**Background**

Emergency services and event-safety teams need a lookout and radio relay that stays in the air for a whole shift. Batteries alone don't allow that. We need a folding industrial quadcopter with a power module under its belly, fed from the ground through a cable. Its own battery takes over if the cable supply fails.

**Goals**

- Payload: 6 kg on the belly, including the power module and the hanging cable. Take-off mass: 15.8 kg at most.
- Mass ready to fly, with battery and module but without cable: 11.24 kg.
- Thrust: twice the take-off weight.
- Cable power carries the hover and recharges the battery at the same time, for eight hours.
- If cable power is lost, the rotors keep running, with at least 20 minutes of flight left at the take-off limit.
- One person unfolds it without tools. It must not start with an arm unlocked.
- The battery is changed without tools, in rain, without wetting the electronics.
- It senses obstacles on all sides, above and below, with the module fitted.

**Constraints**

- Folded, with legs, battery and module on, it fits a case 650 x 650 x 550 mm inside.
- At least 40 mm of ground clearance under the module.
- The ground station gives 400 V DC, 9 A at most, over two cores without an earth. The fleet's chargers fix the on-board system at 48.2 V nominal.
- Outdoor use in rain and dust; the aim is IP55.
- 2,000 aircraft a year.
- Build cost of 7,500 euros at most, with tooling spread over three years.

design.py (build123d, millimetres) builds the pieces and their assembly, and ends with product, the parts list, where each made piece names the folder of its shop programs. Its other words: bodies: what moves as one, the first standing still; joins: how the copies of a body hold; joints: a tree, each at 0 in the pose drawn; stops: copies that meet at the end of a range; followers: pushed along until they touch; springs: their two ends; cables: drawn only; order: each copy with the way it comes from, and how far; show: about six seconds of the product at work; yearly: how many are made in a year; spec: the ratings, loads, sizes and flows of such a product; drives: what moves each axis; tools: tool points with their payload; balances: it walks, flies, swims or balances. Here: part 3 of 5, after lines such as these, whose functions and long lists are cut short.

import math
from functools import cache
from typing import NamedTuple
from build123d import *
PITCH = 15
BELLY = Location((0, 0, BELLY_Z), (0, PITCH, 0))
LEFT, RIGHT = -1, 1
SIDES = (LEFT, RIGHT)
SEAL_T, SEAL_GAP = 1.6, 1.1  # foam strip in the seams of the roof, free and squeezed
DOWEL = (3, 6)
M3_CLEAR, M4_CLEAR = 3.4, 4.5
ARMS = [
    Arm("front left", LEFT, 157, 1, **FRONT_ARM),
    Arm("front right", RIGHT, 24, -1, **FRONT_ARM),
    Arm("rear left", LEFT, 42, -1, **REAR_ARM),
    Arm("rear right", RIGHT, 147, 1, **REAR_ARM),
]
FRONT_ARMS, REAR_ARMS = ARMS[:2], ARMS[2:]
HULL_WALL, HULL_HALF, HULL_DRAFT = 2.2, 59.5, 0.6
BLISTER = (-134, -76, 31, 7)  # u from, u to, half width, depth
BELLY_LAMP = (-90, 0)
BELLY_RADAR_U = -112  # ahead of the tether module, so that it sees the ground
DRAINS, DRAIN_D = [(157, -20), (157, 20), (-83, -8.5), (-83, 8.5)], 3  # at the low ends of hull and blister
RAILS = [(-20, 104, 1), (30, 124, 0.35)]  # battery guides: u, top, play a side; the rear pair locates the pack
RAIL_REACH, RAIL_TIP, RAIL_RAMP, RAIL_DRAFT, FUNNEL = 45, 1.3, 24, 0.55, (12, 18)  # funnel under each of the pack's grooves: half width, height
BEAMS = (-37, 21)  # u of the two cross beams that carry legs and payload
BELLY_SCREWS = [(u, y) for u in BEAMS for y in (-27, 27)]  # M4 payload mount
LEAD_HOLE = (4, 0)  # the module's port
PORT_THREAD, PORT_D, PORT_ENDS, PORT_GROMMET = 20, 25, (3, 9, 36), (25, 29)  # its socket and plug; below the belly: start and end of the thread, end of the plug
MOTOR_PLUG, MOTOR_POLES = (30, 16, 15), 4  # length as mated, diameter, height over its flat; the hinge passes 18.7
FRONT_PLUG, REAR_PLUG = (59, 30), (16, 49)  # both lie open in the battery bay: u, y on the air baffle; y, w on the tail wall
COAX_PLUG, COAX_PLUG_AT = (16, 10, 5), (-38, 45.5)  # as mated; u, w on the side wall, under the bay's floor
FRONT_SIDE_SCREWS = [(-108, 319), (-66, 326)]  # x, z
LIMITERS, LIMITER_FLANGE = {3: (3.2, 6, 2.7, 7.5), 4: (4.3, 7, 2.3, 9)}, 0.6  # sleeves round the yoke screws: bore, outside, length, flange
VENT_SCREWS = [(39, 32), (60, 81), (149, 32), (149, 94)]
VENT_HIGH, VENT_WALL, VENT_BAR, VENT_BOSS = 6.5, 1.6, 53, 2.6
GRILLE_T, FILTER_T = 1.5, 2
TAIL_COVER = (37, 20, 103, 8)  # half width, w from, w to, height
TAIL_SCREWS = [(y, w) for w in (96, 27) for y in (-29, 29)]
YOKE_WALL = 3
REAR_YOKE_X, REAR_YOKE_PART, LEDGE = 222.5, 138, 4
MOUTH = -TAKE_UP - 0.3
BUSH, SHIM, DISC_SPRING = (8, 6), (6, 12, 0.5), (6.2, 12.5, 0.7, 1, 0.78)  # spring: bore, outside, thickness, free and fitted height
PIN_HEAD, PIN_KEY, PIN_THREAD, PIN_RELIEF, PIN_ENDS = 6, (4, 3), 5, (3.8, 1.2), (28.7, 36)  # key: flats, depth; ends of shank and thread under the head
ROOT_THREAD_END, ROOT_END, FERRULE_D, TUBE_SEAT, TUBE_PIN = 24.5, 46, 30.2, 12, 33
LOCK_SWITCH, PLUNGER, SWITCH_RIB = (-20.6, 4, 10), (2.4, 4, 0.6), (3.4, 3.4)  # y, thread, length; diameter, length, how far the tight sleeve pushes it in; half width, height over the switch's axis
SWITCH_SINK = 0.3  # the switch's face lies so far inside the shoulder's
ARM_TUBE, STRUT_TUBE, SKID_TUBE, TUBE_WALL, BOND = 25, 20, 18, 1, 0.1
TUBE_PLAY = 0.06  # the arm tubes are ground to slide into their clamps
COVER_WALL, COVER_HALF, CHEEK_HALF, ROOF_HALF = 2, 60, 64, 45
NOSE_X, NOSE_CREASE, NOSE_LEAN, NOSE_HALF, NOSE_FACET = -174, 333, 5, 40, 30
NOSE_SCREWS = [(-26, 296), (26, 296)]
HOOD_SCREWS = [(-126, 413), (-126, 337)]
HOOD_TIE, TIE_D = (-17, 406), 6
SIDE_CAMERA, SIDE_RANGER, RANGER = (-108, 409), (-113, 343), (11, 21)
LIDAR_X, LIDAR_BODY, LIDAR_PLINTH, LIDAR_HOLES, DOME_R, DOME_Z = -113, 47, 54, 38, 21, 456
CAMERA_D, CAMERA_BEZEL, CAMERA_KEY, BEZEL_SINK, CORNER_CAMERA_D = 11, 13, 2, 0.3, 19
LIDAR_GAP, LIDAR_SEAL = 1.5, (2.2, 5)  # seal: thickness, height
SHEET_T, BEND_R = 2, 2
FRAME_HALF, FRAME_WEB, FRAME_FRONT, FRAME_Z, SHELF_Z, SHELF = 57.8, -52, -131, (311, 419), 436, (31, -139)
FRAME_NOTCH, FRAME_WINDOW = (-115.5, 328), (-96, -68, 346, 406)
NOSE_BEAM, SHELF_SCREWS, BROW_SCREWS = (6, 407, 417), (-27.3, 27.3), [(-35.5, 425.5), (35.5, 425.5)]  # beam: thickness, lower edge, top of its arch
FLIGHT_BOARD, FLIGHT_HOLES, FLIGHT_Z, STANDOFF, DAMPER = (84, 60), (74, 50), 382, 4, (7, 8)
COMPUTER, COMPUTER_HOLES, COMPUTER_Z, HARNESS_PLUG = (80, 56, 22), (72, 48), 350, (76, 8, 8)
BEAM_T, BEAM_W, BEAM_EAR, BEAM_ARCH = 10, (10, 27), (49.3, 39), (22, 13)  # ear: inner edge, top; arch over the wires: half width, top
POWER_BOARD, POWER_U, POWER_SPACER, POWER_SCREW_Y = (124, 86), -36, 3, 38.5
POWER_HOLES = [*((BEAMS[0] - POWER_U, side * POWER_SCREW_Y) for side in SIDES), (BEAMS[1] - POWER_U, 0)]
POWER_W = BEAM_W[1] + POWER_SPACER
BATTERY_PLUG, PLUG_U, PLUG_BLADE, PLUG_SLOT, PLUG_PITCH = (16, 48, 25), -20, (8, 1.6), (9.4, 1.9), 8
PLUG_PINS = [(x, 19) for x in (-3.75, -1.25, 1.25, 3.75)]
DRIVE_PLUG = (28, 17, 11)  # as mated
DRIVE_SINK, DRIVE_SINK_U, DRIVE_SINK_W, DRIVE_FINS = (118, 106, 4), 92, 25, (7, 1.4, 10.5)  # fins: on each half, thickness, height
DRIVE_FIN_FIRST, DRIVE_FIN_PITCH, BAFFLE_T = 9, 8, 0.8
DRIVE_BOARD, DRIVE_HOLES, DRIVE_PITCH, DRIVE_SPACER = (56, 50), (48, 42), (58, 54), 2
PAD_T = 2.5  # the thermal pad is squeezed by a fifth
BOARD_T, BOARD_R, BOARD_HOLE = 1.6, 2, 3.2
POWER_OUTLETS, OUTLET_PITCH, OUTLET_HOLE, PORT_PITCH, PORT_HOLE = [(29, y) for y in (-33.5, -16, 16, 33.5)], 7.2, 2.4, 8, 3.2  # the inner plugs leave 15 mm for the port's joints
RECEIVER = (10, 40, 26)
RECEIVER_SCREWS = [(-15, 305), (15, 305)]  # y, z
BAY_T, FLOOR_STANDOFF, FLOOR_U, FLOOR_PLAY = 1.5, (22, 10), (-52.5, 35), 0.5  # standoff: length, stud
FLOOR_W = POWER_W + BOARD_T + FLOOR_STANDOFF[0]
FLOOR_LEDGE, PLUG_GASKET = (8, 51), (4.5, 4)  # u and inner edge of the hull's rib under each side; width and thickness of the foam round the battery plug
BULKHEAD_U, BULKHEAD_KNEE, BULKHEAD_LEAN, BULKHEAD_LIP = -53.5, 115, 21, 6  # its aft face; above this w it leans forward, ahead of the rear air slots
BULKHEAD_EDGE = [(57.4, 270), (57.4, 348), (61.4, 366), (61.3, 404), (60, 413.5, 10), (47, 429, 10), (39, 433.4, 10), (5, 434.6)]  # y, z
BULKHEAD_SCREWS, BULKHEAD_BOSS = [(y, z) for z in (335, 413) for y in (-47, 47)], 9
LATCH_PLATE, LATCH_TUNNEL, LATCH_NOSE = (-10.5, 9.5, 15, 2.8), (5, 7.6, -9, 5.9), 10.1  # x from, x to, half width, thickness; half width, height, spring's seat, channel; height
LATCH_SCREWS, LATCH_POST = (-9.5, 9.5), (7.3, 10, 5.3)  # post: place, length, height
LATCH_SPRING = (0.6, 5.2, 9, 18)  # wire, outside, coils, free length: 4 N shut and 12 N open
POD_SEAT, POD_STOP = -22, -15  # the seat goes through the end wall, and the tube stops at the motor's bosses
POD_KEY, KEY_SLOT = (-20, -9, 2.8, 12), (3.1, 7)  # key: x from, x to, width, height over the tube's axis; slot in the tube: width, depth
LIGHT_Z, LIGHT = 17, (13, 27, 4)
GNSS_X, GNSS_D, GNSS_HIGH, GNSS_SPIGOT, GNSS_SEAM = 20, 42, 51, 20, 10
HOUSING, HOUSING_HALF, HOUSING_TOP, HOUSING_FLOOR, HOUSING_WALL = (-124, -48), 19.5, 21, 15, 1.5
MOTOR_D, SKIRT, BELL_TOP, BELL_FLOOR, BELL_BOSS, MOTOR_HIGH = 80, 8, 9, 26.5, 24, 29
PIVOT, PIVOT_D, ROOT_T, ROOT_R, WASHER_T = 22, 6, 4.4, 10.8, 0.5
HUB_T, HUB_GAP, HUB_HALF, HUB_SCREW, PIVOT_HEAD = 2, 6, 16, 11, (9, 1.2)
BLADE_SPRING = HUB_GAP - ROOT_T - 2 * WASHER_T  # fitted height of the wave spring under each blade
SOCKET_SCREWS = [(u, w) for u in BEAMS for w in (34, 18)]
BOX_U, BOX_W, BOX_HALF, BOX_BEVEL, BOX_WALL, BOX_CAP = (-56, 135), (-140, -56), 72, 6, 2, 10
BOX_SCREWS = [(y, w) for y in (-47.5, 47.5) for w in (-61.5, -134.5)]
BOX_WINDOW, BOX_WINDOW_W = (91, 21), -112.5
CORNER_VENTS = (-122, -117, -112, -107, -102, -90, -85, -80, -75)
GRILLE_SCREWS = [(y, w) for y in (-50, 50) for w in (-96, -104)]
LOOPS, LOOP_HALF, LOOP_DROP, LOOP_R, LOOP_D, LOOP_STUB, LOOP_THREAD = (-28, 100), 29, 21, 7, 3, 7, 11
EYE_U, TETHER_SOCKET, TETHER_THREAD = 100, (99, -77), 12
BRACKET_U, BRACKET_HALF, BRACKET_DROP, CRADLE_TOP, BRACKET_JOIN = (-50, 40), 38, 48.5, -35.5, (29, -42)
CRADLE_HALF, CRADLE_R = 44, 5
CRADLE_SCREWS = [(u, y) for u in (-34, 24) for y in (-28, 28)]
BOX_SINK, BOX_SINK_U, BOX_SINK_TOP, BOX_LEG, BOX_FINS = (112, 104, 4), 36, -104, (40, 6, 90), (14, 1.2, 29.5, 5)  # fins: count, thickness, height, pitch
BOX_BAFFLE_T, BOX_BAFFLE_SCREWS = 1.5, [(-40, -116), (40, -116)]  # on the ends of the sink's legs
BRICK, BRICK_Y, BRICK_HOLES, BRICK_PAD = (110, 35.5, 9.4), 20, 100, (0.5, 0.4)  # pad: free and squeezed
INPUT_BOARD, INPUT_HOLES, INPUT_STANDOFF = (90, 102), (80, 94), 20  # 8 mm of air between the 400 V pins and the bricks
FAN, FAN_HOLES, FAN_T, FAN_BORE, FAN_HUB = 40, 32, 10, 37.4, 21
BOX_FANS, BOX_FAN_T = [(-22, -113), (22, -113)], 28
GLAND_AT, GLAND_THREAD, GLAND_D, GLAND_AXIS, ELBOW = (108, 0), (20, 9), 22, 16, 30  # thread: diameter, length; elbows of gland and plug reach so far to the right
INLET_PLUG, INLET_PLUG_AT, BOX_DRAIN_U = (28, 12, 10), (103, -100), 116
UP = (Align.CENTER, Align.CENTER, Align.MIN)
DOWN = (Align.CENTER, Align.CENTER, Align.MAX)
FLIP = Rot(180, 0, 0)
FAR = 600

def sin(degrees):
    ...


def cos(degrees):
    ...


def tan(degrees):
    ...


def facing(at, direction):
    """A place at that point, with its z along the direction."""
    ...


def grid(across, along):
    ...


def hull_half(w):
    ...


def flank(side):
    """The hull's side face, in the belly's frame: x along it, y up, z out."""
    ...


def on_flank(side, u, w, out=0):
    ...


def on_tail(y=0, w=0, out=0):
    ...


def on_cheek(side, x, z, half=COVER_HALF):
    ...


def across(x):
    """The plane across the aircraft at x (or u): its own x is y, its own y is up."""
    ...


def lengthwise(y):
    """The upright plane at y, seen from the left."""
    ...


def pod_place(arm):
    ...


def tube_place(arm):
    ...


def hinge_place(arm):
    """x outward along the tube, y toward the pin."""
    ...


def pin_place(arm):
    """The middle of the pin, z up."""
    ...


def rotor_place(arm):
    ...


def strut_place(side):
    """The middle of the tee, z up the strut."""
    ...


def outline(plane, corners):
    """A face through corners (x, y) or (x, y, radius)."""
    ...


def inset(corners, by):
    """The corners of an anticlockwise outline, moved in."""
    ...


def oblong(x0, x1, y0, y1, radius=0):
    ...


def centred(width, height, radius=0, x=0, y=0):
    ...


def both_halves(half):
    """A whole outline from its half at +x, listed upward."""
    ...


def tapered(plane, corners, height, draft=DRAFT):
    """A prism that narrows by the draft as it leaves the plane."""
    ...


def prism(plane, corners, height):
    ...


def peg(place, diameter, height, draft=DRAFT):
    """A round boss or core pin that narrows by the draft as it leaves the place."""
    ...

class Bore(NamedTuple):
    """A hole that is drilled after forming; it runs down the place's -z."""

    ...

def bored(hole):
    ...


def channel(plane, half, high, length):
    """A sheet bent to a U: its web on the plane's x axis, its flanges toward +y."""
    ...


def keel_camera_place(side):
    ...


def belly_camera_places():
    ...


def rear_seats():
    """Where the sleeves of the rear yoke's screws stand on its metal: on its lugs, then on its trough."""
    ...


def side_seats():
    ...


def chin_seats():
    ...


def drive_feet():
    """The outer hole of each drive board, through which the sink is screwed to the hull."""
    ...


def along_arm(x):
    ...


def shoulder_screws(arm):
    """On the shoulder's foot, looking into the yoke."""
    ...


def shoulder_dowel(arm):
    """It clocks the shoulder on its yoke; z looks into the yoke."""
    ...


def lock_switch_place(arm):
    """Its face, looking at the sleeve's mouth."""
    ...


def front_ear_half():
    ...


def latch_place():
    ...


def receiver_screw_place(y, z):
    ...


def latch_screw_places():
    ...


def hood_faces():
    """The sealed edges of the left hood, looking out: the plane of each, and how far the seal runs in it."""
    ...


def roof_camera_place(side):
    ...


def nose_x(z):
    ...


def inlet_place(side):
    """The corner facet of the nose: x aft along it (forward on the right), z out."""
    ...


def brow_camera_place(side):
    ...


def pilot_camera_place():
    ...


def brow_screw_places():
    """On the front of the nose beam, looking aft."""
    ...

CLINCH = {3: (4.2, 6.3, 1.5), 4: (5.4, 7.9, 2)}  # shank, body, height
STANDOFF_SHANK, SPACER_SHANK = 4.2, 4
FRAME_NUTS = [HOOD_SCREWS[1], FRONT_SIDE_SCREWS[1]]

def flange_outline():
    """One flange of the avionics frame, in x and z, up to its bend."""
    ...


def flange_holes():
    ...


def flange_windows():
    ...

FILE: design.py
def web_holes():
    return [(y, FLIGHT_Z + z, STANDOFF_SHANK) for y, z in grid(*FLIGHT_HOLES)] + [(y, COMPUTER_Z + z, M3_CLEAR) for y, z in grid(*COMPUTER_HOLES)] + [(*spot, CLINCH[3][0]) for spot in BULKHEAD_SCREWS]


def shelf_holes():
    return [(LIDAR_X + x, y, CLINCH[3][0]) for x, y in grid(LIDAR_HOLES, LIDAR_HOLES)] + [(LIDAR_X, 0, 20), *((HOOD_SCREWS[0][0], y, M3_CLEAR) for y in SHELF_SCREWS)]


@cache
def make_avionics_frame():
    (low, high), (half, tip), inner = FRAME_Z, SHELF, FRAME_WEB - SHEET_T
    with BuildPart() as frame:
        add(channel(Plane((FRAME_WEB, 0, low), x_dir=(0, 1, 0), z_dir=(0, 0, 1)), FRAME_HALF, FRAME_WEB - FRAME_FRONT, high - low))
        extrude(outline(lengthwise(0), flange_outline()), FAR, both=True, mode=Mode.INTERSECT)
        shelf = [(FRAME_WEB, high), (FRAME_WEB, SHELF_Z, BEND_R + SHEET_T), (tip, SHELF_Z), (tip, SHELF_Z - SHEET_T), (inner, SHELF_Z - SHEET_T, BEND_R), (inner, high)]
        extrude(outline(lengthwise(0), shelf), half, both=True)
        add([peg(on_cheek(LEFT, x, z), d, -2 * COVER_HALF, 0) for x, z, d in flange_holes()], mode=Mode.SUBTRACT)
        add([prism(lengthwise(COVER_HALF), window, 2 * COVER_HALF) for window in flange_windows()], mode=Mode.SUBTRACT)
        add([peg(facing((FRAME_WEB, y, z), (-1, 0, 0)), d, SHEET_T, 0) for y, z, d in web_holes()], mode=Mode.SUBTRACT)
        add([peg(Pos(x, y, SHELF_Z), d, -SHEET_T, 0) for x, y, d in shelf_holes()], mode=Mode.SUBTRACT)
    return frame.part


def cheek_filter_outline():
    x0, x1, z0, z1 = FRAME_WINDOW
    return centred(x1 - x0 + 7, z1 - z0 + 7, 4)


@cache
def make_cheek_filter():
    with BuildPart() as pad:  # open-cell foam over the frame's window, behind the front air slots
        extrude(outline(Plane.XY, cheek_filter_outline()), FILTER_T)
    return pad.part


def bulkhead_face(depth=0):
    """u and w of the bulkhead's aft face, or of its front at that depth, from the lip's end to the top."""
    u, lip, knee = BULKHEAD_U - depth, FLOOR_W - SEAL_GAP - depth, BULKHEAD_KNEE - depth * tan(BULKHEAD_LEAN / 2)
    return [(BULKHEAD_U + BULKHEAD_LIP, lip), (u, lip, 0.6 + depth), (u, knee, 5), (u - 110 * tan(BULKHEAD_LEAN), knee + 110)]


def before_bulkhead(depth=0):
    """All that lies ahead of that face."""
    lip, *_, top = face = bulkhead_face(depth)
    return BELLY * prism(lengthwise(FAR / 2), [*face, (-FAR, top[1]), (-FAR, 0), (lip[0] + lip[1] * tan(PITCH), 0)], FAR)


def bulkhead_pockets():
    """The hollows of its bosses, and the screw holes in their floors."""
    places = [facing((FRAME_WEB, y, z), (1, 0, 0)) for y, z in BULKHEAD_SCREWS]
    return [pocket for place in places for pocket in (peg(place * Pos(0, 0, BAY_T), BULKHEAD_BOSS - 2 * BAY_T + 0.2, 32, -0.6), peg(place, M3_CLEAR, BAY_T, 0))]


@cache
def make_bulkhead():
    with BuildPart() as wall:
        add(BELLY * prism(lengthwise(FAR / 2), [*bulkhead_face(), *bulkhead_face(BAY_T)[::-1]], FAR))
        add(tapered(across(-42), both_halves(BULKHEAD_EDGE), 30, 0.6), mode=Mode.INTERSECT)
        add([peg(facing((FRAME_WEB, y, z), (1, 0, 0)), BULKHEAD_BOSS, 32, -0.6) & before_bulkhead(BAY_T / 2) for y, z in BULKHEAD_SCREWS])
        add(bulkhead_pockets(), mode=Mode.SUBTRACT)
    return wall.part


def floor_half():
    return hull_half(FLOOR_W) - HULL_WALL - FLOOR_PLAY


def bay_floor_outline():
    """It is notched round the battery guides, and sheds its water aft, onto the air baffle."""
    (front, rear), (fore, _, _), (aft, _, _), half, notch = FLOOR_U, *RAILS, floor_half(), RAIL_REACH - 1
    right = [(rear, notch, 1), (aft - 1.8, notch, 0.5), (aft - 1.8, half, 1), (fore + 1.7, half, 1), (fore + 1.7, notch, 1), (fore - 1.7, notch, 1), (fore - 1.7, half, 1), (front, half, 1)]
    return [*right, *((u, -y, radius) for u, y, radius in reversed(right))]


def round_plug(by):
    return centred(BATTERY_PLUG[0] + 2 * by, BATTERY_PLUG[1] + 2 * by, 2 + by, PLUG_U)


def floor_screws():
    return [(POWER_U + x, y) for x, y in POWER_HOLES]


@cache
def make_bay_floor():
    with BuildPart() as floor:
        extrude(outline(Plane.XY, bay_floor_outline()), BAY_T)
        extrude(outline(Plane.XY, round_plug(FLOOR_PLAY)), BAY_T, mode=Mode.SUBTRACT)
        with Locations(*floor_screws()):
            Hole(M3_CLEAR / 2)
    return floor.part


@cache
def make_plug_gasket():
    width, thick = PLUG_GASKET
    with BuildPart() as gasket:
        extrude(outline(Plane.XY, round_plug(width)), thick)
        extrude(outline(Plane.XY, round_plug(0)), thick, mode=Mode.SUBTRACT)
    return gasket.part


def nose_beam_place():
    return Location(across(HOOD_SCREWS[0][0] - NOSE_BEAM[0] / 2))


def nose_beam_bores():
    x, z = HOOD_SCREWS[0]
    holes = [Bore(on_cheek(side, x, z, front_ear_half()), 3, 7.5, "blind tap") for side in SIDES] + [Bore(Pos(x, y, SHELF_Z - SHEET_T), 3, 7, "blind tap") for y in SHELF_SCREWS]
    holes += [Bore(place * Pos(0, 0, NOSE_BEAM[0] + 1), M3_CLEAR, NOSE_BEAM[0] + 2) for place in brow_screw_places()]
    return [hole._replace(place=nose_beam_place().inverse() * hole.place) for hole in holes]


@cache
def make_nose_beam(drilled=True):
    """It joins the frame's flanges, props the lidar's shelf and holds the top of the nose cover."""
    (thick, low, arch), half, top = NOSE_BEAM, front_ear_half(), SHELF_Z - SHEET_T
    side = [(half - 24, arch, 3), (half - 14, low, 3), (half, low, 1), (half, FRAME_Z[1], 1), (half - 15, top, 3), (LIDAR_BODY / 2, top, 1), (LIDAR_BODY / 2 - 1, top - 4, 1)]
    with BuildPart() as beam:
        extrude(outline(Plane.XY, both_halves(side)), thick)
        if drilled:
            add([bored(hole) for hole in nose_beam_bores()], mode=Mode.SUBTRACT)
    return beam.part


def beam_place(u):
    """In the belly's frame: a beam's x runs across, its y up."""
    return Location(across(u - BEAM_T / 2))


def beam_bores():
    u, into_beam = BEAMS[0], beam_place(BEAMS[0]).inverse()
    (_, upper), (_, lower) = SOCKET_SCREWS[:2]
    ear = hull_half(upper) - HULL_WALL - BEAM_EAR[0]
    holes = [Bore(Pos(*spot, BEAM_W[0] - 1) * FLIP, 4, BEAM_W[1] - BEAM_W[0] + 2, "tap") for spot in BELLY_SCREWS[:2]]
    for side in SIDES:
        holes += [Bore(on_flank(side, u, upper, 1 - HULL_WALL), 4, ear + 2, "tap"), Bore(on_flank(side, u, lower, -HULL_WALL), 4, 8.5, "blind tap")]
    holes += [Bore(Pos(u, y, BEAM_W[1]), 3, 6.5, "blind tap") for _, y in POWER_HOLES]
    return [hole._replace(place=into_beam * hole.place) for hole in holes]


@cache
def make_cross_beam(drilled=True):
    """It ties the two leg sockets together, and carries the payload and the power board."""
    (low, high), (ear, top), (arch, over) = BEAM_W, BEAM_EAR, BEAM_ARCH
    wall = lambda w: hull_half(w) - HULL_WALL - 0.05
    half = [(arch - 3, over, 4), (arch, low, 1), (wall(low) - 2, low), (wall(low + 2), low + 2), (wall(top), top, 1), (ear, top, 1), (ear, high, 3.5)]
    with BuildPart() as beam:
        extrude(outline(Plane.XY, both_halves(half)), BEAM_T)
        if drilled:
            add([bored(hole) for hole in beam_bores()], mode=Mode.SUBTRACT)
    return beam.part


def finned(width, base, fins):
    """A heat sink's section, base down; fins are (middle, thickness, height)."""
    corners = [(-width / 2, 0), (width / 2, 0), (width / 2, base)]
    for x, thick, high in sorted(fins, reverse=True):
        corners += [(x + thick / 2, base, 0.6), (x + thick / 2, base + high, 0.5), (x - thick / 2, base + high, 0.5), (x - thick / 2, base, 0.6)]
    return corners + [(-width / 2, base)]


def drive_sink_section():
    (width, _, base), (count, thick, high) = DRIVE_SINK, DRIVE_FINS
    return finned(width, base, [(side * (DRIVE_FIN_FIRST + k * DRIVE_FIN_PITCH), thick, high) for side in SIDES for k in range(count)])


def drive_fans():
    return [(side * DRIVE_PITCH[0] / 2, 0) for side in SIDES]


def drive_fan_screws():
    return [(u + side * FAN_HOLES / 2, y + side * FAN_HOLES / 2) for u, y in drive_fans() for side in SIDES]


def drive_screws():
    return [(u + du, y + dy) for u, y in grid(*DRIVE_PITCH) for du, dy in grid(*DRIVE_HOLES) if (u + du, y + dy) not in drive_feet()]


def cornered(size, holes, reach):
    """A rectangle whose corners are cut away round four holes."""
    (x, y), (notch_x, notch_y) = (side / 2 for side in size), (pitch / 2 - reach for pitch in holes)
    return both_halves([(notch_x, -y, 1.5), (notch_x, -notch_y, 1.5), (x, -notch_y, 1.5), (x, notch_y, 1.5), (notch_x, notch_y, 1.5), (notch_x, y, 1.5)])


def baffle_outline():
    return cornered(DRIVE_SINK[:2], [2 * reach for reach in drive_feet()[-1]], 3.5)


def baffle_holes():
    return [*((*spot, FAN_BORE) for spot in drive_fans()), *((*spot, M3_CLEAR) for spot in drive_fan_screws())]


@cache
def make_air_baffle():
    """It roofs the fins, so that the fans' air leaves by the lower slots of both vents."""
    with BuildPart() as baffle:
        extrude(outline(Plane.XY, baffle_outline()), BAFFLE_T)
        add([peg(Pos(u, y, 0), d, BAFFLE_T, 0) for u, y, d in baffle_holes()], mode=Mode.SUBTRACT)
    return baffle.part


def drive_sink_bores():
    under = lambda u, y: Pos(u, y, -1) * Rot(180, 0, 0)
    holes = [Bore(under(u, y), 3, DRIVE_SINK[2] + 1.5, "tap") for u, y in (*drive_screws(), *drive_fan_screws())]
    return holes + [Bore(under(u, y), SPACER_SHANK, DRIVE_SINK[2] + 1.5, "ream") for u, y in drive_feet()]


@cache
def make_drive_sink():
    with BuildPart() as sink:
        extrude(outline(Plane.XZ, drive_sink_section()), DRIVE_SINK[1] / 2, both=True)
        add([bored(hole) for hole in drive_sink_bores()], mode=Mode.SUBTRACT)
    return sink.part


def drilled_card(size, holes):
    with BuildPart() as card:
        with BuildSketch():
            RectangleRounded(*size, BOARD_R)
            with Locations(*holes):
                Circle(BOARD_HOLE / 2, mode=Mode.SUBTRACT)
        extrude(amount=BOARD_T)
    return card.part


@cache
def make_drive_board():
    return drilled_card(DRIVE_BOARD, grid(*DRIVE_HOLES))


def thermal_pad_outline():
    return cornered(DRIVE_BOARD, DRIVE_HOLES, 3.5)


@cache
def make_thermal_pad():
    with BuildPart() as pad:
        extrude(outline(Plane.XY, thermal_pad_outline()), PAD_T)
    return pad.part


def outlet_pins(x, y):
    return [(x, y + side * OUTLET_PITCH / 2) for side in SIDES]


def port_pins():
    return [(LEAD_HOLE[0] - POWER_U - side * PORT_PITCH / 2, LEAD_HOLE[1]) for side in SIDES]


@cache
def make_power_board():
    with BuildPart() as board:
        add(drilled_card(POWER_BOARD, POWER_HOLES))
        with BuildSketch(), Locations((PLUG_U - POWER_U, 0)), GridLocations(0, PLUG_PITCH, 1, 4):
            SlotOverall(*PLUG_SLOT)
        extrude(amount=BOARD_T, mode=Mode.SUBTRACT)
        with Locations(*[pin for outlet in POWER_OUTLETS for pin in outlet_pins(*outlet)]):
            Hole(OUTLET_HOLE / 2)
        with Locations(*port_pins()):
            Hole(PORT_HOLE / 2)
    return board.part


@cache
def make_flight_board():
    return drilled_card(FLIGHT_BOARD, grid(*FLIGHT_HOLES))


@cache
def make_input_board():
    return drilled_card(INPUT_BOARD, grid(*INPUT_HOLES))


# Tether module


def box_section(half=BOX_HALF, by=0):
    (low, high), bevel = BOX_W, BOX_BEVEL - (BOX_HALF - half) * 0.3
    return inset(both_halves([(half - bevel, low, 2.5), (half, low + bevel, 2.5), (half, high - bevel, 2.5), (half - bevel, high, 2.5)]), by)


def case_room():
    """The inside of the case, with a rib for each of its end screws."""
    wall = box_section(by=BOX_WALL)
    (y, _), low, high = BOX_SCREWS[-1], BOX_W[0] + BOX_WALL, BOX_W[1] - BOX_WALL
    rib = lambda w, into: [(y - 2.8, w, 0.8), (y - 2.8, w + into, 2), (y + 2.8, w + into, 2), (y + 2.8, w, 0.8)]
    return both_halves([*rib(low, 6.3), *wall[:4], *rib(high, -6.3)[::-1]])


def case_ends():
    return BOX_U[0] + BOX_CAP, BOX_U[1] - SHEET_T


def box_sink_screws():
    return [(BOX_SINK_U + u, y) for u, y in grid(BOX_LEG[2], 2 * BOX_LEG[0])]


def loop_ends():
    return [(u, y) for u in LOOPS for y in (-LOOP_HALF, LOOP_HALF)]

def case_bores():
    (front, rear), (low, high) = case_ends(), BOX_W
    holes = [Bore(facing((u, y, w), (out, 0, 0)), 3, 8, "blind tap") for u, out in ((front, -1), (rear, 1)) for y, w in BOX_SCREWS]
    holes += [Bore(Pos(u, y, high + 1), d, BOX_WALL + 1.5) for u, y, d in (*((*spot, M4_CLEAR) for spot in CRADLE_SCREWS), (*GLAND_AT, GLAND_THREAD[0] + 0.5))]
    holes += [Bore(facing((u, y, low - 1), (0, 0, -1)), d, BOX_WALL + 1.5) for u, y, d in (*((*spot, M3_CLEAR) for spot in (*box_sink_screws(), *loop_ends())), (EYE_U, 0, M4_CLEAR), *((BOX_DRAIN_U, side * 58, DRAIN_D) for side in SIDES))]
    return holes + [Bore(on_cheek(LEFT, *TETHER_SOCKET, BOX_HALF + 1), TETHER_THREAD + 0.2, BOX_WALL + 1.5)]


@cache
def make_module_case():
    front, rear = case_ends()
    with BuildPart() as case:
        extrude(outline(across(front), box_section()), rear - front, dir=(1, 0, 0))
        extrude(outline(across(front), case_room()), rear - front, dir=(1, 0, 0), mode=Mode.SUBTRACT)
        add([bored(hole) for hole in case_bores()], mode=Mode.SUBTRACT)
    return case.part


@cache
def make_module_filter():
    with BuildPart() as pad:  # open-cell foam behind the grille and the corner vents
        extrude(outline(Plane.XY, case_room()), FILTER_T)
    return pad.part


def module_front_skin(depth=0):
    levels = [(case_ends()[0] + depth, box_section(by=depth)), (case_ends()[0] - 2 + depth * 0.4, box_section(by=depth + 0.12)), (BOX_U[0] + depth, box_section(BOX_HALF - BOX_CAP + 1 + depth * 0.6, depth + 0.6))]
    return Solid.make_loft([outline(across(u), corners).outer_wire() for u, corners in levels], ruled=True)


@cache
def make_module_front():
    face = BOX_U[0]
    with BuildPart() as front:
        add(module_front_skin())
        add(module_front_skin(BOX_WALL), mode=Mode.SUBTRACT)
        for y, w in BOX_SCREWS:
            add(tapered(across(face + 1), centred(7.4, 8.2, 2.5, y, w + math.copysign(0.5, w - sum(BOX_W) / 2)), BOX_CAP - 1, 2))
        add(module_front_pins(), mode=Mode.SUBTRACT)
        add(tapered(across(face - 0.1), centred(*BOX_WINDOW, 4.5, 0, BOX_WINDOW_W), BOX_WALL + 0.2, 3), mode=Mode.SUBTRACT)
        add([peg(facing((face - 0.1, y, w), (1, 0, 0)), 2.6, BOX_WALL + 0.2, 2) for y, w in GRILLE_SCREWS], mode=Mode.SUBTRACT)
        add(corner_vents(), mode=Mode.SUBTRACT)
    return front.part


def module_front_pins():
    return [peg(facing((BOX_U[0], y, w), (1, 0, 0)), M3_CLEAR + 0.5, BOX_CAP, 1.5) for y, w in BOX_SCREWS]


def corner_vents():
    return [tapered(across(BOX_U[0]), centred(4.6, 3, 0.8, side * (BOX_HALF - 5.4), w), BOX_CAP - 1.5, 1.5) for side in SIDES for w in CORNER_VENTS]


def module_grille_outline():
    return oblong(-BOX_WINDOW[0] / 2 - 9, BOX_WINDOW[0] / 2 + 9, BOX_WINDOW_W - 14, GRILLE_SCREWS[0][1] + 4, 2)


def module_grille_slots():
    """Middle, length, width and slant of each slot."""
    return [((y, BOX_WINDOW_W), 25, 4.4, 55) for y in range(-36, 37, 8)]


def module_grille_bores():
    return [Bore(Pos(y, w, SHEET_T + 1), 2, SHEET_T + 2, "tap") for y, w in GRILLE_SCREWS]


@cache
def make_module_grille():
    with BuildPart() as grille:
        with BuildSketch():
            add(outline(Plane.XY, module_grille_outline()))
            for middle, length, width, slant in module_grille_slots():
                with Locations(middle):
                    SlotOverall(length, width, rotation=slant, mode=Mode.SUBTRACT)
        extrude(amount=SHEET_T)
        add([bored(hole) for hole in module_grille_bores()], mode=Mode.SUBTRACT)
    return grille.part


def fan_guard_slots():
    return [((y + dy, w), 2 * math.sqrt((FAN_BORE / 2) ** 2 - dy ** 2), 5, 90) for y, w in BOX_FANS for dy in range(-14, 15, 7)]


def module_rear_holes():
    return [*BOX_SCREWS, *((y + dy, w + dw) for y, w in BOX_FANS for dy, dw in grid(FAN_HOLES, FAN_HOLES))]


@cache
def make_module_rear():
    with BuildPart() as rear:
        with BuildSketch():
            add(outline(Plane.XY, box_section()))
            for middle, length, width, slant in fan_guard_slots():
                with Locations(middle):
                    SlotOverall(length - 1, width, rotation=slant, mode=Mode.SUBTRACT)
            with Locations(*module_rear_holes()):
                Circle(M3_CLEAR / 2, mode=Mode.SUBTRACT)
        extrude(amount=SHEET_T)
    return rear.part


def module_sink_section():
    (_, width, base), (count, thick, high, pitch), (leg_y, leg, _) = BOX_SINK, BOX_FINS, BOX_LEG
    legs = [(side * leg_y, leg, BOX_SINK_TOP - base - BOX_W[0] - BOX_WALL) for side in SIDES]
    return finned(width, base, [*legs, *(((k - (count - 1) / 2) * pitch, thick, high) for k in range(count))])


def brick_screws():
    return grid(BRICK_HOLES, 2 * BRICK_Y)


def module_sink_bores():
    holes = [Bore(Pos(u, y, -1) * Rot(180, 0, 0), 3, BOX_SINK[2] + 1.5, "tap") for u, y in (*brick_screws(), *grid(*INPUT_HOLES))]
    holes += [Bore(facing((-BOX_SINK[0] / 2, y, BOX_SINK_TOP - w), (-1, 0, 0)), 3, 7.5, "blind tap") for y, w in BOX_BAFFLE_SCREWS]
    return holes + [Bore(Pos(u - BOX_SINK_U, y, BOX_SINK_TOP - BOX_W[0] - BOX_WALL), 3, 7, "blind tap") for u, y in box_sink_screws()]


@cache
def make_module_sink():
    with BuildPart() as sink:
        extrude(outline(Plane.YZ, module_sink_section()), BOX_SINK[0] / 2, both=True)
        add([bored(hole) for hole in module_sink_bores()], mode=Mode.SUBTRACT)
    return sink.part


def module_baffle_outline():
    """The inside of the case, less the mouth of the fins."""
    mouth, base = BOX_LEG[0] - BOX_LEG[1] / 2 - 1.7, BOX_SINK_TOP - BOX_SINK[2]
    wall = inset(case_room(), 0.3)
    return both_halves([(mouth, base, 1), (mouth, wall[0][1], 0.5), *wall[:len(wall) // 2]])


@cache
def make_module_baffle():
    """All the fans' air has to pass between the fins, and none reaches the input board: 35 m3/h hold the bricks 40 K over the air at 3.5 kW."""
    with BuildPart() as baffle:
        extrude(outline(Plane.XY, module_baffle_outline()), BOX_BAFFLE_T)
        with Locations(*BOX_BAFFLE_SCREWS):
            Hole(M3_CLEAR / 2)
    return baffle.part


def brick_pad_outline():
    return centred(*BRICK[:2], 2)


@cache
def make_brick_pad():
    with BuildPart() as pad:
        extrude(outline(Plane.XY, brick_pad_outline()), BRICK_PAD[0])
        with GridLocations(BRICK_HOLES, 0, 2, 1):
            Hole(M3_CLEAR / 2)
    return pad.part


@cache
def make_guard_loop():
    drop = LOOP_D / 2 - LOOP_DROP
    with BuildPart() as loop:
        with BuildLine(Plane.YZ):
            FilletPolyline((-LOOP_HALF, LOOP_STUB), (-LOOP_HALF, drop), (LOOP_HALF, drop), (LOOP_HALF, LOOP_STUB), radius=LOOP_R)
        with BuildSketch(Plane.XY.offset(LOOP_STUB)), Locations((0, -LOOP_HALF)):
            Circle(LOOP_D / 2)
        sweep()
    return loop.part


def lattice():
    """Slots in the belly bracket's flanges: middle (y, w), length, width, slant."""
    return [((y, -23), 19, 4, 90 + 12 * (-1) ** k) for k, y in enumerate(range(-30, 31, 10))]


def bracket_joints():
    return [(side * BRACKET_JOIN[0], BRACKET_JOIN[1]) for side in SIDES]


def bracket_holes():
    return [*((*spot, M4_CLEAR) for spot in BELLY_SCREWS), (*LEAD_HOLE, PORT_GROMMET[1] + 2)]


@cache
def make_belly_bracket():
    front, rear = BRACKET_U
    with BuildPart() as bracket:
        add(channel(Plane(((front + rear) / 2, -BRACKET_HALF, 0), x_dir=(1, 0, 0), z_dir=(0, 1, 0)), (rear - front) / 2, BRACKET_DROP, 2 * BRACKET_HALF))
        with BuildSketch(across(front)):
            for middle, length, width, slant in lattice():
                with Locations(middle):
                    SlotOverall(length, width, rotation=slant)
            with Locations(*bracket_joints()):
                Circle(CLINCH[4][0] / 2)
        extrude(amount=rear - front, mode=Mode.SUBTRACT)
        add([peg(Pos(u, y, 0), d, -SHEET_T, 0) for u, y, d in bracket_holes()], mode=Mode.SUBTRACT)
    return bracket.part


@cache
def make_module_cradle():
    front, rear, half = BRACKET_U[0] - SHEET_T, BRACKET_U[1] + SHEET_T, CRADLE_HALF
    with BuildPart() as cradle:
        add(channel(Plane(((front + rear) / 2, half, BOX_W[1]), x_dir=(1, 0, 0), z_dir=(0, -1, 0)), (rear - front) / 2, CRADLE_TOP - BOX_W[1], 2 * half))
        extrude(outline(across(0), [(-half, BOX_W[1]), (half, BOX_W[1]), (half, CRADLE_TOP, CRADLE_R), (-half, CRADLE_TOP, CRADLE_R)]), FAR, both=True, mode=Mode.INTERSECT)
        add([peg(facing((front, y, w), (1, 0, 0)), M4_CLEAR, rear - front, 0) for y, w in bracket_joints()], mode=Mode.SUBTRACT)
        add([peg(Pos(u, y, BOX_W[1]), M4_CLEAR, SHEET_T, 0) for u, y in CRADLE_SCREWS], mode=Mode.SUBTRACT)
    return cradle.part


# Standard parts and bought units

HEADS = {"ISO4762": {3: (5.5, 3), 4: (7, 4)}, "ISO7380": {3: (5.7, 1.65), 4: (7.6, 2.2)}, "ISO7045": {2: (4, 1.6)}, "TAPPING": {2.2: (4.2, 1.8)}}


@cache
def make_screw(name):
    """A screw by its standard's name, such as ISO7380 M3x8."""
    standard, size = name.split()
    d, length = map(float, size.lstrip("M").split("x"))
    head, high = HEADS[standard][d]
    crown = [(head / 2, high, 0.3)] if standard == "ISO4762" else [(head / 2, high * 0.2), (head * 0.4, high * 0.7), (head * 0.25, high)]
    with BuildPart() as screw:
        revolve(outline(Plane.XZ, [(0, -length), (d * 0.38, -length), (d / 2, d * 0.12 - length), (d / 2, 0), (head / 2, 0), *crown, (0, high)]), Axis.Z)
        with BuildSketch(Plane.XY.offset(high)):
            RegularPolygon(d * 0.36, 6)
        extrude(amount=-high * 0.6, mode=Mode.SUBTRACT)
    return screw.part


@cache
def make_ring(bore, outside, high, start=0):
    with BuildPart() as ring:
        revolve(outline(Plane.XZ, oblong(bore / 2, outside / 2, start, start + high)), Axis.Z)
    return ring.part


@cache
def make_nut(d, flats, high):
    with BuildPart() as nut:
        with BuildSketch():
            RegularPolygon(flats / 2, 6, major_radius=False)
            Circle(d / 2, mode=Mode.SUBTRACT)
        extrude(amount=high)
    return nut.part


@cache
def make_pin_nut():
    with BuildPart() as nut:
        add(make_nut(PIN_THREAD, 8, 4.7))
        add(make_ring(PIN_THREAD, 7.2, 1.5, 4.7))
    return nut.part


@cache
def make_stepped(bore, *steps):
    """A round part from its steps (diameter, z from, z to)."""
    with BuildPart() as part:
        for d, start, end in steps:
            add(peg(Pos(0, 0, start), d, end - start, 0))
        if bore:
            Hole(bore / 2)
    return part.part


def make_clinch_nut(d):
    shank, body, high = CLINCH[d]
    return make_stepped(d, (shank, -0.9, 0), (body, 0, high))


def make_standoff(length):
    return make_stepped(3, (STANDOFF_SHANK, 0, length))


@cache
def make_disc_spring():
    """Unloaded, with its inner edge on z = 0."""
    bore, outside, thick, high, _ = DISC_SPRING
    with BuildPart() as spring:
        revolve(outline(Plane.XZ, [(bore / 2, 0), (outside / 2, high - thick), (outside / 2, high), (bore / 2, thick)]), Axis.Z)
    return spring.part


@cache
def make_o_ring(bore, cord):
    with BuildPart() as ring:
        Torus((bore + cord) / 2, cord / 2)
    return ring.part


def make_grommet(bore, hole, flange, panel):
    return make_stepped(bore, (flange, -2, 0), (hole, 0, panel), (flange, panel, panel + 2))


def make_limiter(d):
    bore, outside, length, flange = LIMITERS[d]
    return make_stepped(bore, (outside, 0, length), (flange, length, length + LIMITER_FLANGE))


def make_dowel(length=DOWEL[1]):
    return make_stepped(0, (DOWEL[0], 0, length))


@cache
def make_lock_switch():
    """Each is screwed in by its face until it makes 0.1 before the sleeve is tight; its locking patch keeps it there."""
    _, d, length = LOCK_SWITCH
    with BuildPart() as switch:
        Cylinder(d / 2, length, align=DOWN)
        Cylinder(PLUNGER[0] / 2 + 0.05, PLUNGER[1], align=DOWN, mode=Mode.SUBTRACT)
    return switch.part


@cache
def make_flight_damper():
    d, high = DAMPER
    with BuildPart() as damper:
        add(make_stepped(0, (3, -5, 0), (d, 0, high)))
        add(peg(Pos(0, 0, high), 3, -4, 0), mode=Mode.SUBTRACT)
    return damper.part


@cache
def make_pivot_post():
    length = 2 * HUB_T + HUB_GAP
    with BuildPart() as post:
        add(make_stepped(0, (PIVOT_D, 0, length), (PIVOT_HEAD[0], length, length + PIVOT_HEAD[1])))
        Cylinder(2, length - 1, align=UP, mode=Mode.SUBTRACT)
    return post.part


def make_tube(outside, length):
    return make_ring(outside - 2 * TUBE_WALL, outside, length)


def arm_tube_length(arm):
    return arm.reach + POD_STOP - TUBE_SEAT


@cache
def make_arm_tube(arm):
    """z runs outward and -x is up; the slot in its end takes the pod's key."""
    length, (width, depth) = arm_tube_length(arm), KEY_SLOT
    with BuildPart() as tube:
        add(make_ring(ARM_TUBE - 2 * TUBE_WALL, ARM_TUBE - TUBE_PLAY, length))
        with Locations((-ARM_TUBE / 2, 0, length)):
            Box(ARM_TUBE / 2, width, depth, align=DOWN, mode=Mode.SUBTRACT)
        for side in SIDES:  # for the pin that clocks it in a left or a right root
            add(peg(facing((0, 0, TUBE_PIN - TUBE_SEAT), (sin(arm.roll), side * cos(arm.roll), 0)), DOWEL[0] + 0.05, ARM_TUBE, 0), mode=Mode.SUBTRACT)
        if arm in FRONT_ARMS:  # for the antenna's lead
            add(peg(facing((0, 0, arm.reach + sum(HOUSING) / 2 - TUBE_SEAT), (-1, 0, 0)), 6, ARM_TUBE, 0), mode=Mode.SUBTRACT)
    return tube.part


@cache
def make_block(width, depth, high, radius=1):
    with BuildPart() as block:
        extrude(outline(Plane.XY, centred(width, depth, radius)), high)
    return block.part


@cache
def make_lidar():
    plinth = DOME_Z - 7 - SHELF_Z
    with BuildPart() as lidar:
        extrude(outline(Plane.XY, centred(LIDAR_BODY, LIDAR_BODY, 5)), plinth)
        add(tapered(Plane.XY.offset(plinth), centred(LIDAR_PLINTH, LIDAR_PLINTH, 13), 7, 8))
        with Locations(*[(x, y, plinth + 7) for x, y in grid(LIDAR_HOLES, LIDAR_HOLES)]):
            CounterBoreHole(M3_CLEAR / 2, 3, 4)
    return lidar.part


@cache
def make_dome(radius, high):
    with BuildPart() as dome:
        with Locations((0, 0, high - radius)):
            Sphere(radius)
        split(bisect_by=Plane.XY)
    return dome.part


@cache
def make_camera():
    barrel, bezel = CAMERA_D / 2, CAMERA_BEZEL / 2
    with BuildPart() as camera:
        revolve(outline(Plane.XZ, [(0, -9.8), (barrel, -9.8), (barrel, (barrel - bezel) / tan(59) - BEZEL_SINK), (bezel, -BEZEL_SINK), (bezel, 1.2, 0.8), (0, 1.2)]), Axis.Z)
        add(peg(Pos(barrel - 0.1, 0, -9.8), CAMERA_KEY - 0.1, 9.4 - BEZEL_SINK, 0))
    return camera.part


@cache
def make_corner_camera():
    with BuildPart() as camera:
        revolve(outline(Plane.XZ, [(0, -20), (CORNER_CAMERA_D / 2, -20), (CORNER_CAMERA_D / 2, -4, 6), (6.5, 1), (0, 1)]), Axis.Z)
    return camera.part


@cache
def make_position_light():
    with BuildPart() as light:
        add(tapered(Plane.XY, centred(*LIGHT[:2], 4), LIGHT[2] - 1, 25))
        add(peg(Location(), 8, -3.5, 0))
    return light.part


@cache
def make_satellite_antenna():
    rim = GNSS_D / 2
    with BuildPart() as antenna:
        revolve(outline(Plane.XZ, [(0, -5), (GNSS_SPIGOT / 2, -5), (GNSS_SPIGOT / 2, 0), (rim - 2.6, 0), (rim + 0.4, 6), (rim + 0.4, GNSS_SEAM - 0.8), (rim - 0.4, GNSS_SEAM), (rim + 0.4, GNSS_SEAM + 0.8), (rim - 0.7, GNSS_HIGH, 2), (0, GNSS_HIGH)]), Axis.Z)
    return antenna.part


@cache
def make_computer():
    width, high, thick = COMPUTER
    with BuildPart() as computer:
        extrude(outline(Plane.XY, centred(width, high, 2)), thick)
        with Locations(*[(0, y, thick) for y in (-24, -10, -5, 0, 5, 10, 24)]):
            Box(width, 3, 12, align=DOWN, mode=Mode.SUBTRACT)
        add([peg(Pos(x, y, 0), 3, 6, 0) for x, y in grid(*COMPUTER_HOLES)], mode=Mode.SUBTRACT)
        add([peg(Pos(x, y, thick), 3, -8, 0) for x, y in grid(FAN_HOLES, FAN_HOLES)], mode=Mode.SUBTRACT)
    return computer.part


@cache
def make_receiver():
    thick, width, high = RECEIVER
    with BuildPart() as receiver:
        extrude(outline(Plane.XY, centred(width, high, 2)), thick)
        add([peg(Pos(y, 0, 0), 3, 7, 0) for y, _ in RECEIVER_SCREWS], mode=Mode.SUBTRACT)
    return receiver.part


@cache
def make_battery_plug():
    thick, width, high = BATTERY_PLUG
    with BuildPart() as plug:
        extrude(outline(Plane.XY, centred(thick, width, 2)), high)
        add(tapered(Plane.XY.offset(high), centred(thick - 3, width - 3, 2), 10, 4))
        with Locations((0, 0, high + 10)), GridLocations(0, PLUG_PITCH, 1, 4):
            Box(*PLUG_BLADE, 9, align=DOWN, mode=Mode.SUBTRACT)
        add([peg(Pos(x, y, high + 10), 1.2, -6, 0) for x, y in PLUG_PINS], mode=Mode.SUBTRACT)
    return plug.part


@cache
def make_motor_plug():
    length, width, thick = MOTOR_PLUG
    with BuildPart() as plug:
        with BuildSketch(Plane.YZ), Locations((0, thick - width / 2)):
            Circle(width / 2)
        extrude(amount=length / 2, both=True)
        split(bisect_by=Plane.XY)
    return plug.part


@cache
def make_belly_port():
    """It is soldered under the power board, and comes down through the belly with it."""
    return make_stepped(0, (PORT_THREAD - 4, -POWER_W, 3 - POWER_W), (PORT_THREAD, 3 - POWER_W, PORT_ENDS[1]))


@cache
def make_belly_plug():
    start, middle, end = PORT_ENDS
    with BuildPart() as plug:
        add(make_stepped(0, (PORT_D, start, 16), (PORT_THREAD, 16, end)))
        add(peg(facing((0, 0, end - PORT_THREAD / 2), (0, -1, 0)), PORT_THREAD - 3, ELBOW, 0))
        add(peg(Pos(0, 0, start), PORT_THREAD, middle - start, 0), mode=Mode.SUBTRACT)
    return plug.part


@cache
def make_gland():
    (thread, long), top = GLAND_THREAD, GLAND_AXIS + GLAND_D / 2
    with BuildPart() as gland:
        add(make_stepped(0, (thread, -long, 0), (GLAND_D + 4, 0, 3), (GLAND_D, 3, top)))
        add(facing((0, 0, GLAND_AXIS), (0, 1, 0)) * make_stepped(0, (GLAND_D - 3, 0, ELBOW - 12), (GLAND_D, ELBOW - 12, ELBOW)))
    return gland.part


@cache
def make_brick():
    with BuildPart() as brick:
        extrude(outline(Plane.XY, centred(*BRICK[:2], 2)), BRICK[2])
        with GridLocations(BRICK_HOLES, 0, 2, 1):
            Hole(M3_CLEAR / 2)
    return brick.part


@cache
def make_hexagon_standoff(length, stud=6):
    with BuildPart() as standoff:
        add(make_nut(3, 5.5, length))
        add(peg(Pos(0, 0, -stud), 3, stud + length - 6, 0))
    return standoff.part


@cache
def make_fan_frame(thick=FAN_T):
    with BuildPart() as frame:
        with BuildSketch():
            RectangleRounded(FAN, FAN, 3.4)
            Circle(FAN_BORE / 2, mode=Mode.SUBTRACT)
            with Locations(*grid(FAN_HOLES, FAN_HOLES)):
                Circle(1.75, mode=Mode.SUBTRACT)
        extrude(amount=thick)
        with BuildSketch():
            Circle(FAN_HUB / 2)
            with PolarLocations((FAN_BORE + FAN_HUB) / 4, 3, -90):
                Rectangle((FAN_BORE - FAN_HUB) / 2 + 2, 3.8)
        extrude(amount=2)
    return frame.part


@cache
def make_fan_rotor(thick=FAN_T):
    with BuildPart() as rotor:
        add(peg(Pos(0, 0, 2.4), FAN_HUB, thick - 2.9, 0))
        with PolarLocations(FAN_HUB / 2 + 2.5, 7), Locations(Pos(0, 0, thick - 4) * Rot(40, 0, 0)):
            Box(9.4, 9, 0.8)
    return rotor.part


@cache
def make_eye_bolt():
    with BuildPart() as eye:
        add(make_stepped(0, (4, -8, 0), (8, 0, 4.5)))
        with Locations(Pos(0, 0, 10) * Rot(0, 90, 0)):
            Torus(6, 1.6)
    return eye.part


@cache
def make_tether_socket():
    with BuildPart() as socket:
        add(make_stepped(0, (TETHER_THREAD, -14, 0), (17, 0, 2), (20, 2, 10)))
        with PolarLocations(11, 10):
            Cylinder(1.8, 10, align=UP, mode=Mode.SUBTRACT)
    return socket.part


# Where every copy stands; a fastener's z points out of its hole

BAFFLE_W = DRIVE_SINK_W + DRIVE_SINK[2] + DRIVE_FINS[2]
BRICK_W, BOX_BAFFLE_U = BOX_SINK_TOP + BRICK_PAD[1], BOX_SINK_U - BOX_SINK[0] / 2 - BOX_BAFFLE_T
SEAT = -MOTOR_HIGH - 2 * HUB_T - HUB_GAP  # underside of the propeller hub


def on_web(y=0, z=0, out=0):
    """The back of the avionics frame."""
    return Location(Plane((FRAME_WEB + out, y, z), x_dir=(0, 1, 0), z_dir=(1, 0, 0)))


def before_web(y=0, z=0, out=0):
    return Location(Plane((FRAME_WEB - SHEET_T - out, y, z), x_dir=(0, -1, 0), z_dir=(-1, 0, 0)))


def on_box_end(u, y=0, w=0):
    return BELLY * Location(across(u)) * Pos(y, w, 0)


def on_side(side, u, w, half):
    return BELLY * on_cheek(side, u, w, half)


def at_belly(u, y, w, up=True):
    return BELLY * Pos(u, y, w) * (Location() if up else FLIP)


def housing_place(arm):
    return tube_place(arm) * Pos(sum(HOUSING) / 2, 0, 0)


def blade_places(arm):
    return [rotor_place(arm) * Rot(0, 0, turn) * Pos(PIVOT, 0, SEAT + HUB_T + BLADE_SPRING + WASHER_T + ROOT_T / 2) for turn in (0, 180)]


def root_place(arm):
    return hinge_place(arm) * Rot(0, 90, 0)


def motor_plug_place(arm):
    """On its flat, with x toward the arm."""
    if arm in FRONT_ARMS:
        return Pos(FRONT_PLUG[0], arm.side * FRONT_PLUG[1], BAFFLE_W + BAFFLE_T) * Rot(0, 0, 180)
    return on_tail(arm.side * REAR_PLUG[0], REAR_PLUG[1], -HULL_WALL) * FLIP * Rot(0, 0, -90)


def seal_places(edge):
    """The right seal is the left one turned over."""
    plane, over = hood_faces()[edge][0], lambda v: Vector(v.X, -v.Y, v.Z)
    return [Location(plane), Location(Plane(over(plane.origin + plane.z_dir * SEAL_T), x_dir=over(plane.x_dir), z_dir=-over(plane.z_dir)))]


def on_limiter(seat, d=3):
    return BELLY * seat * Pos(0, 0, LIMITERS[d][2] + LIMITER_FLANGE)


def each_arm(places, arms=ARMS):
    return [place for arm in arms for place in places(arm)]


def on_lug(out):
    """Above and below the middle of each pin."""
    return each_arm(lambda arm: [pin_place(arm) * turn * Pos(0, 0, out) for turn in (Location(), FLIP)])


def on_pin(*heights, flip=False):
    return [pin_place(arm) * Pos(0, 0, z) * (FLIP if flip else Location()) for arm in ARMS for z in heights]


def in_motor(z, flip=False):
    return [pod_place(arm) * Pos(0, 0, z) * (FLIP if flip else Location()) for arm in ARMS]


def in_rotor(*heights, flip=False):
    return [rotor_place(arm) * Pos(0, 0, z) * (FLIP if flip else Location()) for arm in ARMS for z in heights]


MODULE_FANS = [on_box_end(case_ends()[1], y, w) * FLIP for y, w in BOX_FANS]
FANS = [before_web(0, COMPUTER_Z, COMPUTER[2]), *(at_belly(DRIVE_SINK_U + u, y, BAFFLE_W + BAFFLE_T) for u, y in drive_fans())]
CAMERAS = [pilot_camera_place(), *map(brow_camera_place, SIDES), *(on_cheek(side, *SIDE_CAMERA) * Rot(0, 0, 90) for side in SIDES), *(BELLY * place for place in belly_camera_places())]
CORNER_CAMERAS = [*map(roof_camera_place, SIDES), *(BELLY * keel_camera_place(side) for side in SIDES)]
DRIVES = [at_belly(DRIVE_SINK_U + u, y, DRIVE_SINK_W - DRIVE_SPACER, False) for u, y in grid(*DRIVE_PITCH)]
PIVOTS = each_arm(lambda arm: [place * Pos(0, 0, -ROOT_T / 2 - WASHER_T - BLADE_SPRING) for place in blade_places(arm)])
PLACES = {
    "Hull": [BELLY],
    "Front yoke": [BELLY],
    "Rear yoke": [BELLY],
    "Front shoulder": [hinge_place(arm) for arm in FRONT_ARMS],
    "Rear shoulder": [hinge_place(arm) for arm in REAR_ARMS],
    "Shoulder screw": each_arm(lambda arm: [hinge_place(arm) * place * Pos(0, 0, YOKE_WALL) for place in shoulder_screws(arm)]),
    "Shoulder dowel": [hinge_place(arm) * shoulder_dowel(arm) * Pos(0, 0, -DOWEL[1] / 2) for arm in ARMS],
    "Nose cover": [Location()],
    "Hood left": [Location()],
    "Hood right": [Location()],
    "Hood tie": [on_cheek(LEFT, *HOOD_TIE, 0)],
    "Nose seal": seal_places("nose"),
    "Bay seal": seal_places("bay"),
    "Roof seal": seal_places("roof")[:1],
    "Lidar seal": [Pos(LIDAR_X, 0, DOME_Z - 7 - LIDAR_SEAL[1])],
    "Inlet filter": [inlet_place(side) * Pos(0, 0, -COVER_WALL - FILTER_T) for side in SIDES],
    "Vent left": [BELLY * flank(LEFT)],
    "Vent right": [BELLY * flank(RIGHT)],
    "Vent grille": [BELLY * flank(LEFT), BELLY * flank(RIGHT) * Pos(0, 0, GRILLE_T) * Rot(0, 180, 0)],
    "Vent filter": [BELLY * flank(LEFT) * Pos(0, 0, -FILTER_T), BELLY * flank(RIGHT) * Rot(0, 180, 0)],
    "Tail cover": [BELLY * on_tail()],
    "Avionics frame": [Location()],
    "Nose beam": [nose_beam_place()],
    "Shelf screw": [Pos(HOOD_SCREWS[0][0], y, SHELF_Z) for y in SHELF_SCREWS],
    "Brow insert": brow_screw_places(),
    "Brow screw": [place * Pos(0, 0, NOSE_BEAM[0]) for place in brow_screw_places()],
    "Cross beam": [BELLY * beam_place(u) for u in BEAMS],
    "Drive sink": [at_belly(DRIVE_SINK_U, 0, DRIVE_SINK_W)],
    "Air baffle": [at_belly(DRIVE_SINK_U, 0, BAFFLE_W)],
    "Drive fan screw": [at_belly(DRIVE_SINK_U + u, y, BAFFLE_W + BAFFLE_T + FAN_T) for u, y in drive_fan_screws()],
    "Thermal pad": [place * Pos(0, 0, -DRIVE_SPACER) for place in DRIVES],
    "Drive spacer": [at_belly(DRIVE_SINK_U + u, y, DRIVE_SINK_W, False) for u, y in drive_screws()],
    "Sink spacer": [at_belly(DRIVE_SINK_U + u, y, DRIVE_SINK_W, False) for u, y in drive_feet()],
    "Drive board": DRIVES,
    "Power board": [at_belly(POWER_U, 0, POWER_W)],
    "Flight board": [on_web(0, FLIGHT_Z, STANDOFF + DAMPER[1])],
    "Flight damper": [on_web(y, FLIGHT_Z + z, STANDOFF) for y, z in grid(*FLIGHT_HOLES)],
    "Battery plug": [at_belly(PLUG_U, 0, POWER_W + BOARD_T)],
    "Drive plug": [at_belly(POWER_U + x + DRIVE_PLUG[0] / 2 - 3, y, POWER_W + BOARD_T) for x, y in POWER_OUTLETS],
    "Battery": [BELLY],
    "Battery handle": [BELLY],
    "Battery latch": [BELLY * latch_place()],
    "Latch spring": [BELLY * latch_place() * Pos(0, 0, LATCH_SPRING[1] / 2 + 0.2) * along_arm(LATCH_TUNNEL[2])],
    "Latch post": [BELLY * latch_place() * Pos(LATCH_POST[0], 0, LATCH_POST[2] - LATCH_POST[1])],
    "Latch screw": [BELLY * place for place in latch_screw_places()],
    "Computer": [before_web(0, COMPUTER_Z)],
    "Harness plug": [before_web(0, COMPUTER_Z + side * (COMPUTER[1] + HARNESS_PLUG[1]) / 2, 1) for side in SIDES],
    "Satellite receiver": [Location(Plane((REAR_YOKE_X - YOKE_WALL, 0, RECEIVER_SCREWS[0][1]), x_dir=(0, 1, 0), z_dir=(-1, 0, 0)))],
    "Fan frame": FANS,
    "Fan rotor": FANS,
    "Lidar": [Pos(LIDAR_X, 0, SHELF_Z)],
    "Lidar dome": [Pos(LIDAR_X, 0, DOME_Z)],
    "Camera": CAMERAS,
    "Camera lens": [place * Pos(0, 0, 1.2) for place in CAMERAS],
    "Corner camera": CORNER_CAMERAS,
    "Corner lens": [place * Pos(0, 0, 1) for place in CORNER_CAMERAS],
    "Ranger": [on_cheek(side, *SIDE_RANGER, COVER_HALF - 7.8) for side in SIDES],
    "Belly lamp": [at_belly(*BELLY_LAMP, -BLISTER[3], False)],
    "Radar": [Location(Plane((nose_x(385) + COVER_WALL / cos(NOSE_LEAN), 0, 385), x_dir=(0, 1, 0), z_dir=(cos(NOSE_LEAN), 0, -sin(NOSE_LEAN)))), BELLY * on_tail(0, 58), at_belly(BELLY_RADAR_U, 0, HULL_WALL - BLISTER[3]) * Rot(0, 0, 90)],
    "Lock sensor": [lock_switch_place(arm) for arm in ARMS],
    "Lock plunger": [lock_switch_place(arm) * Pos(0, 0, SWITCH_SINK - MOUTH) for arm in ARMS],
    "Motor plug": [BELLY * motor_plug_place(arm) for arm in ARMS],
    "Coax plug": [BELLY * on_flank(side, *COAX_PLUG_AT, -HULL_WALL) * FLIP * Rot(0, 0, 90 - 90 * side) for side in SIDES],
    "Belly port": [at_belly(*LEAD_HOLE, 0, False)],
    "Belly plug": [at_belly(*LEAD_HOLE, 0, False)],
    "Port grommet": [at_belly(*LEAD_HOLE, 0)],
    "Sink insert": [at_belly(DRIVE_SINK_U + u, y, DRIVE_SINK_W - DRIVE_SPACER - BOARD_T) for u, y in drive_feet()],
    "Sink screw": [at_belly(DRIVE_SINK_U + u, y, DRIVE_SINK_W + DRIVE_SINK[2]) for u, y in drive_feet()],
    "Drive screw": [at_belly(DRIVE_SINK_U + u, y, DRIVE_SINK_W - DRIVE_SPACER - BOARD_T, False) for u, y in drive_screws()],
    "Power spacer": [at_belly(u, y, BEAM_W[1]) for u, y in floor_screws()],
    "Floor standoff": [at_belly(u, y, POWER_W + BOARD_T) for u, y in floor_screws()],
    "Bay floor": [at_belly(0, 0, FLOOR_W)],
    "Floor screw": [at_belly(u, y, FLOOR_W + BAY_T) for u, y in floor_screws()],
    "Floor seal": [at_belly(BULKHEAD_U + BULKHEAD_LIP - COVER_WALL, 0, FLOOR_W - SEAL_GAP)],
    "Plug gasket": [at_belly(0, 0, FLOOR_W + BAY_T)],
    "Bulkhead": [Location()],
    "Bulkhead screw": [on_web(y, z, BAY_T) for y, z in BULKHEAD_SCREWS],
    "Cheek filter": [on_cheek(side, sum(FRAME_WINDOW[:2]) / 2, sum(FRAME_WINDOW[2:]) / 2, FRAME_HALF - SHEET_T) * FLIP for side in SIDES],
    "Frame nut": [*(on_cheek(side, x, z, FRAME_HALF - SHEET_T) * FLIP for side in SIDES for x, z in FRAME_NUTS), *(Pos(x, y, SHELF_Z - SHEET_T) * FLIP for x, y, _ in shelf_holes()[:4]),
                  *(before_web(y, z) for y, z in BULKHEAD_SCREWS)],
    "Flight standoff": [on_web(y, FLIGHT_Z + z, -SHEET_T) for y, z in grid(*FLIGHT_HOLES)],
    "Flight screw": [on_web(y, FLIGHT_Z + z, STANDOFF + DAMPER[1] + BOARD_T) for y, z in grid(*FLIGHT_HOLES)],
    "Computer screw": [on_web(y, COMPUTER_Z + z) for y, z in grid(*COMPUTER_HOLES)],
    "Nose fan screw": [FANS[0] * Pos(x, y, FAN_T) for x, y in grid(FAN_HOLES, FAN_HOLES)],
    "Receiver screw": [receiver_screw_place(y, z) for y, z in RECEIVER_SCREWS],
    "Chin limiter": [BELLY * seat for seat in chin_seats()],
    "Chin screw": [on_limiter(seat, 4) for seat in chin_seats()],
    "Side limiter": [BELLY * seat for seat in side_seats()],
    "Side screw": [on_limiter(seat) for seat in side_seats()[:2 * len(FRONT_SIDE_SCREWS)]],

    "Cover screw": [*(on_cheek(side, *spot, COVER_HALF - 0.6 * (spot != HOOD_TIE)) for side in SIDES for spot in (HOOD_SCREWS[1], HOOD_TIE)), *(facing((NOSE_X, y, z), (-1, 0, 0)) for y, z in NOSE_SCREWS)],
    "Hood screw": [on_cheek(side, *HOOD_SCREWS[0], COVER_HALF - 0.6) for side in SIDES],
    "Lidar screw": [Pos(x, y, DOME_Z - 4) for x, y, _ in shelf_holes()[:4]],
    "Vent screw": [BELLY * on_flank(side, u, w, VENT_BOSS + VENT_WALL) for side in SIDES for u, w in VENT_SCREWS],
    "Yoke screw": [on_limiter(seat) for seat in rear_seats()],
    "Tail screw": [BELLY * on_tail(y, w, TAIL_COVER[3]) for y, w in TAIL_SCREWS],
    "Tail nut": [BELLY * on_tail(y, w, -HULL_WALL) * FLIP for y, w in TAIL_SCREWS[2:]],
    # legs
    "Leg socket left": [strut_place(LEFT)],
    "Leg socket right": [strut_place(RIGHT)],
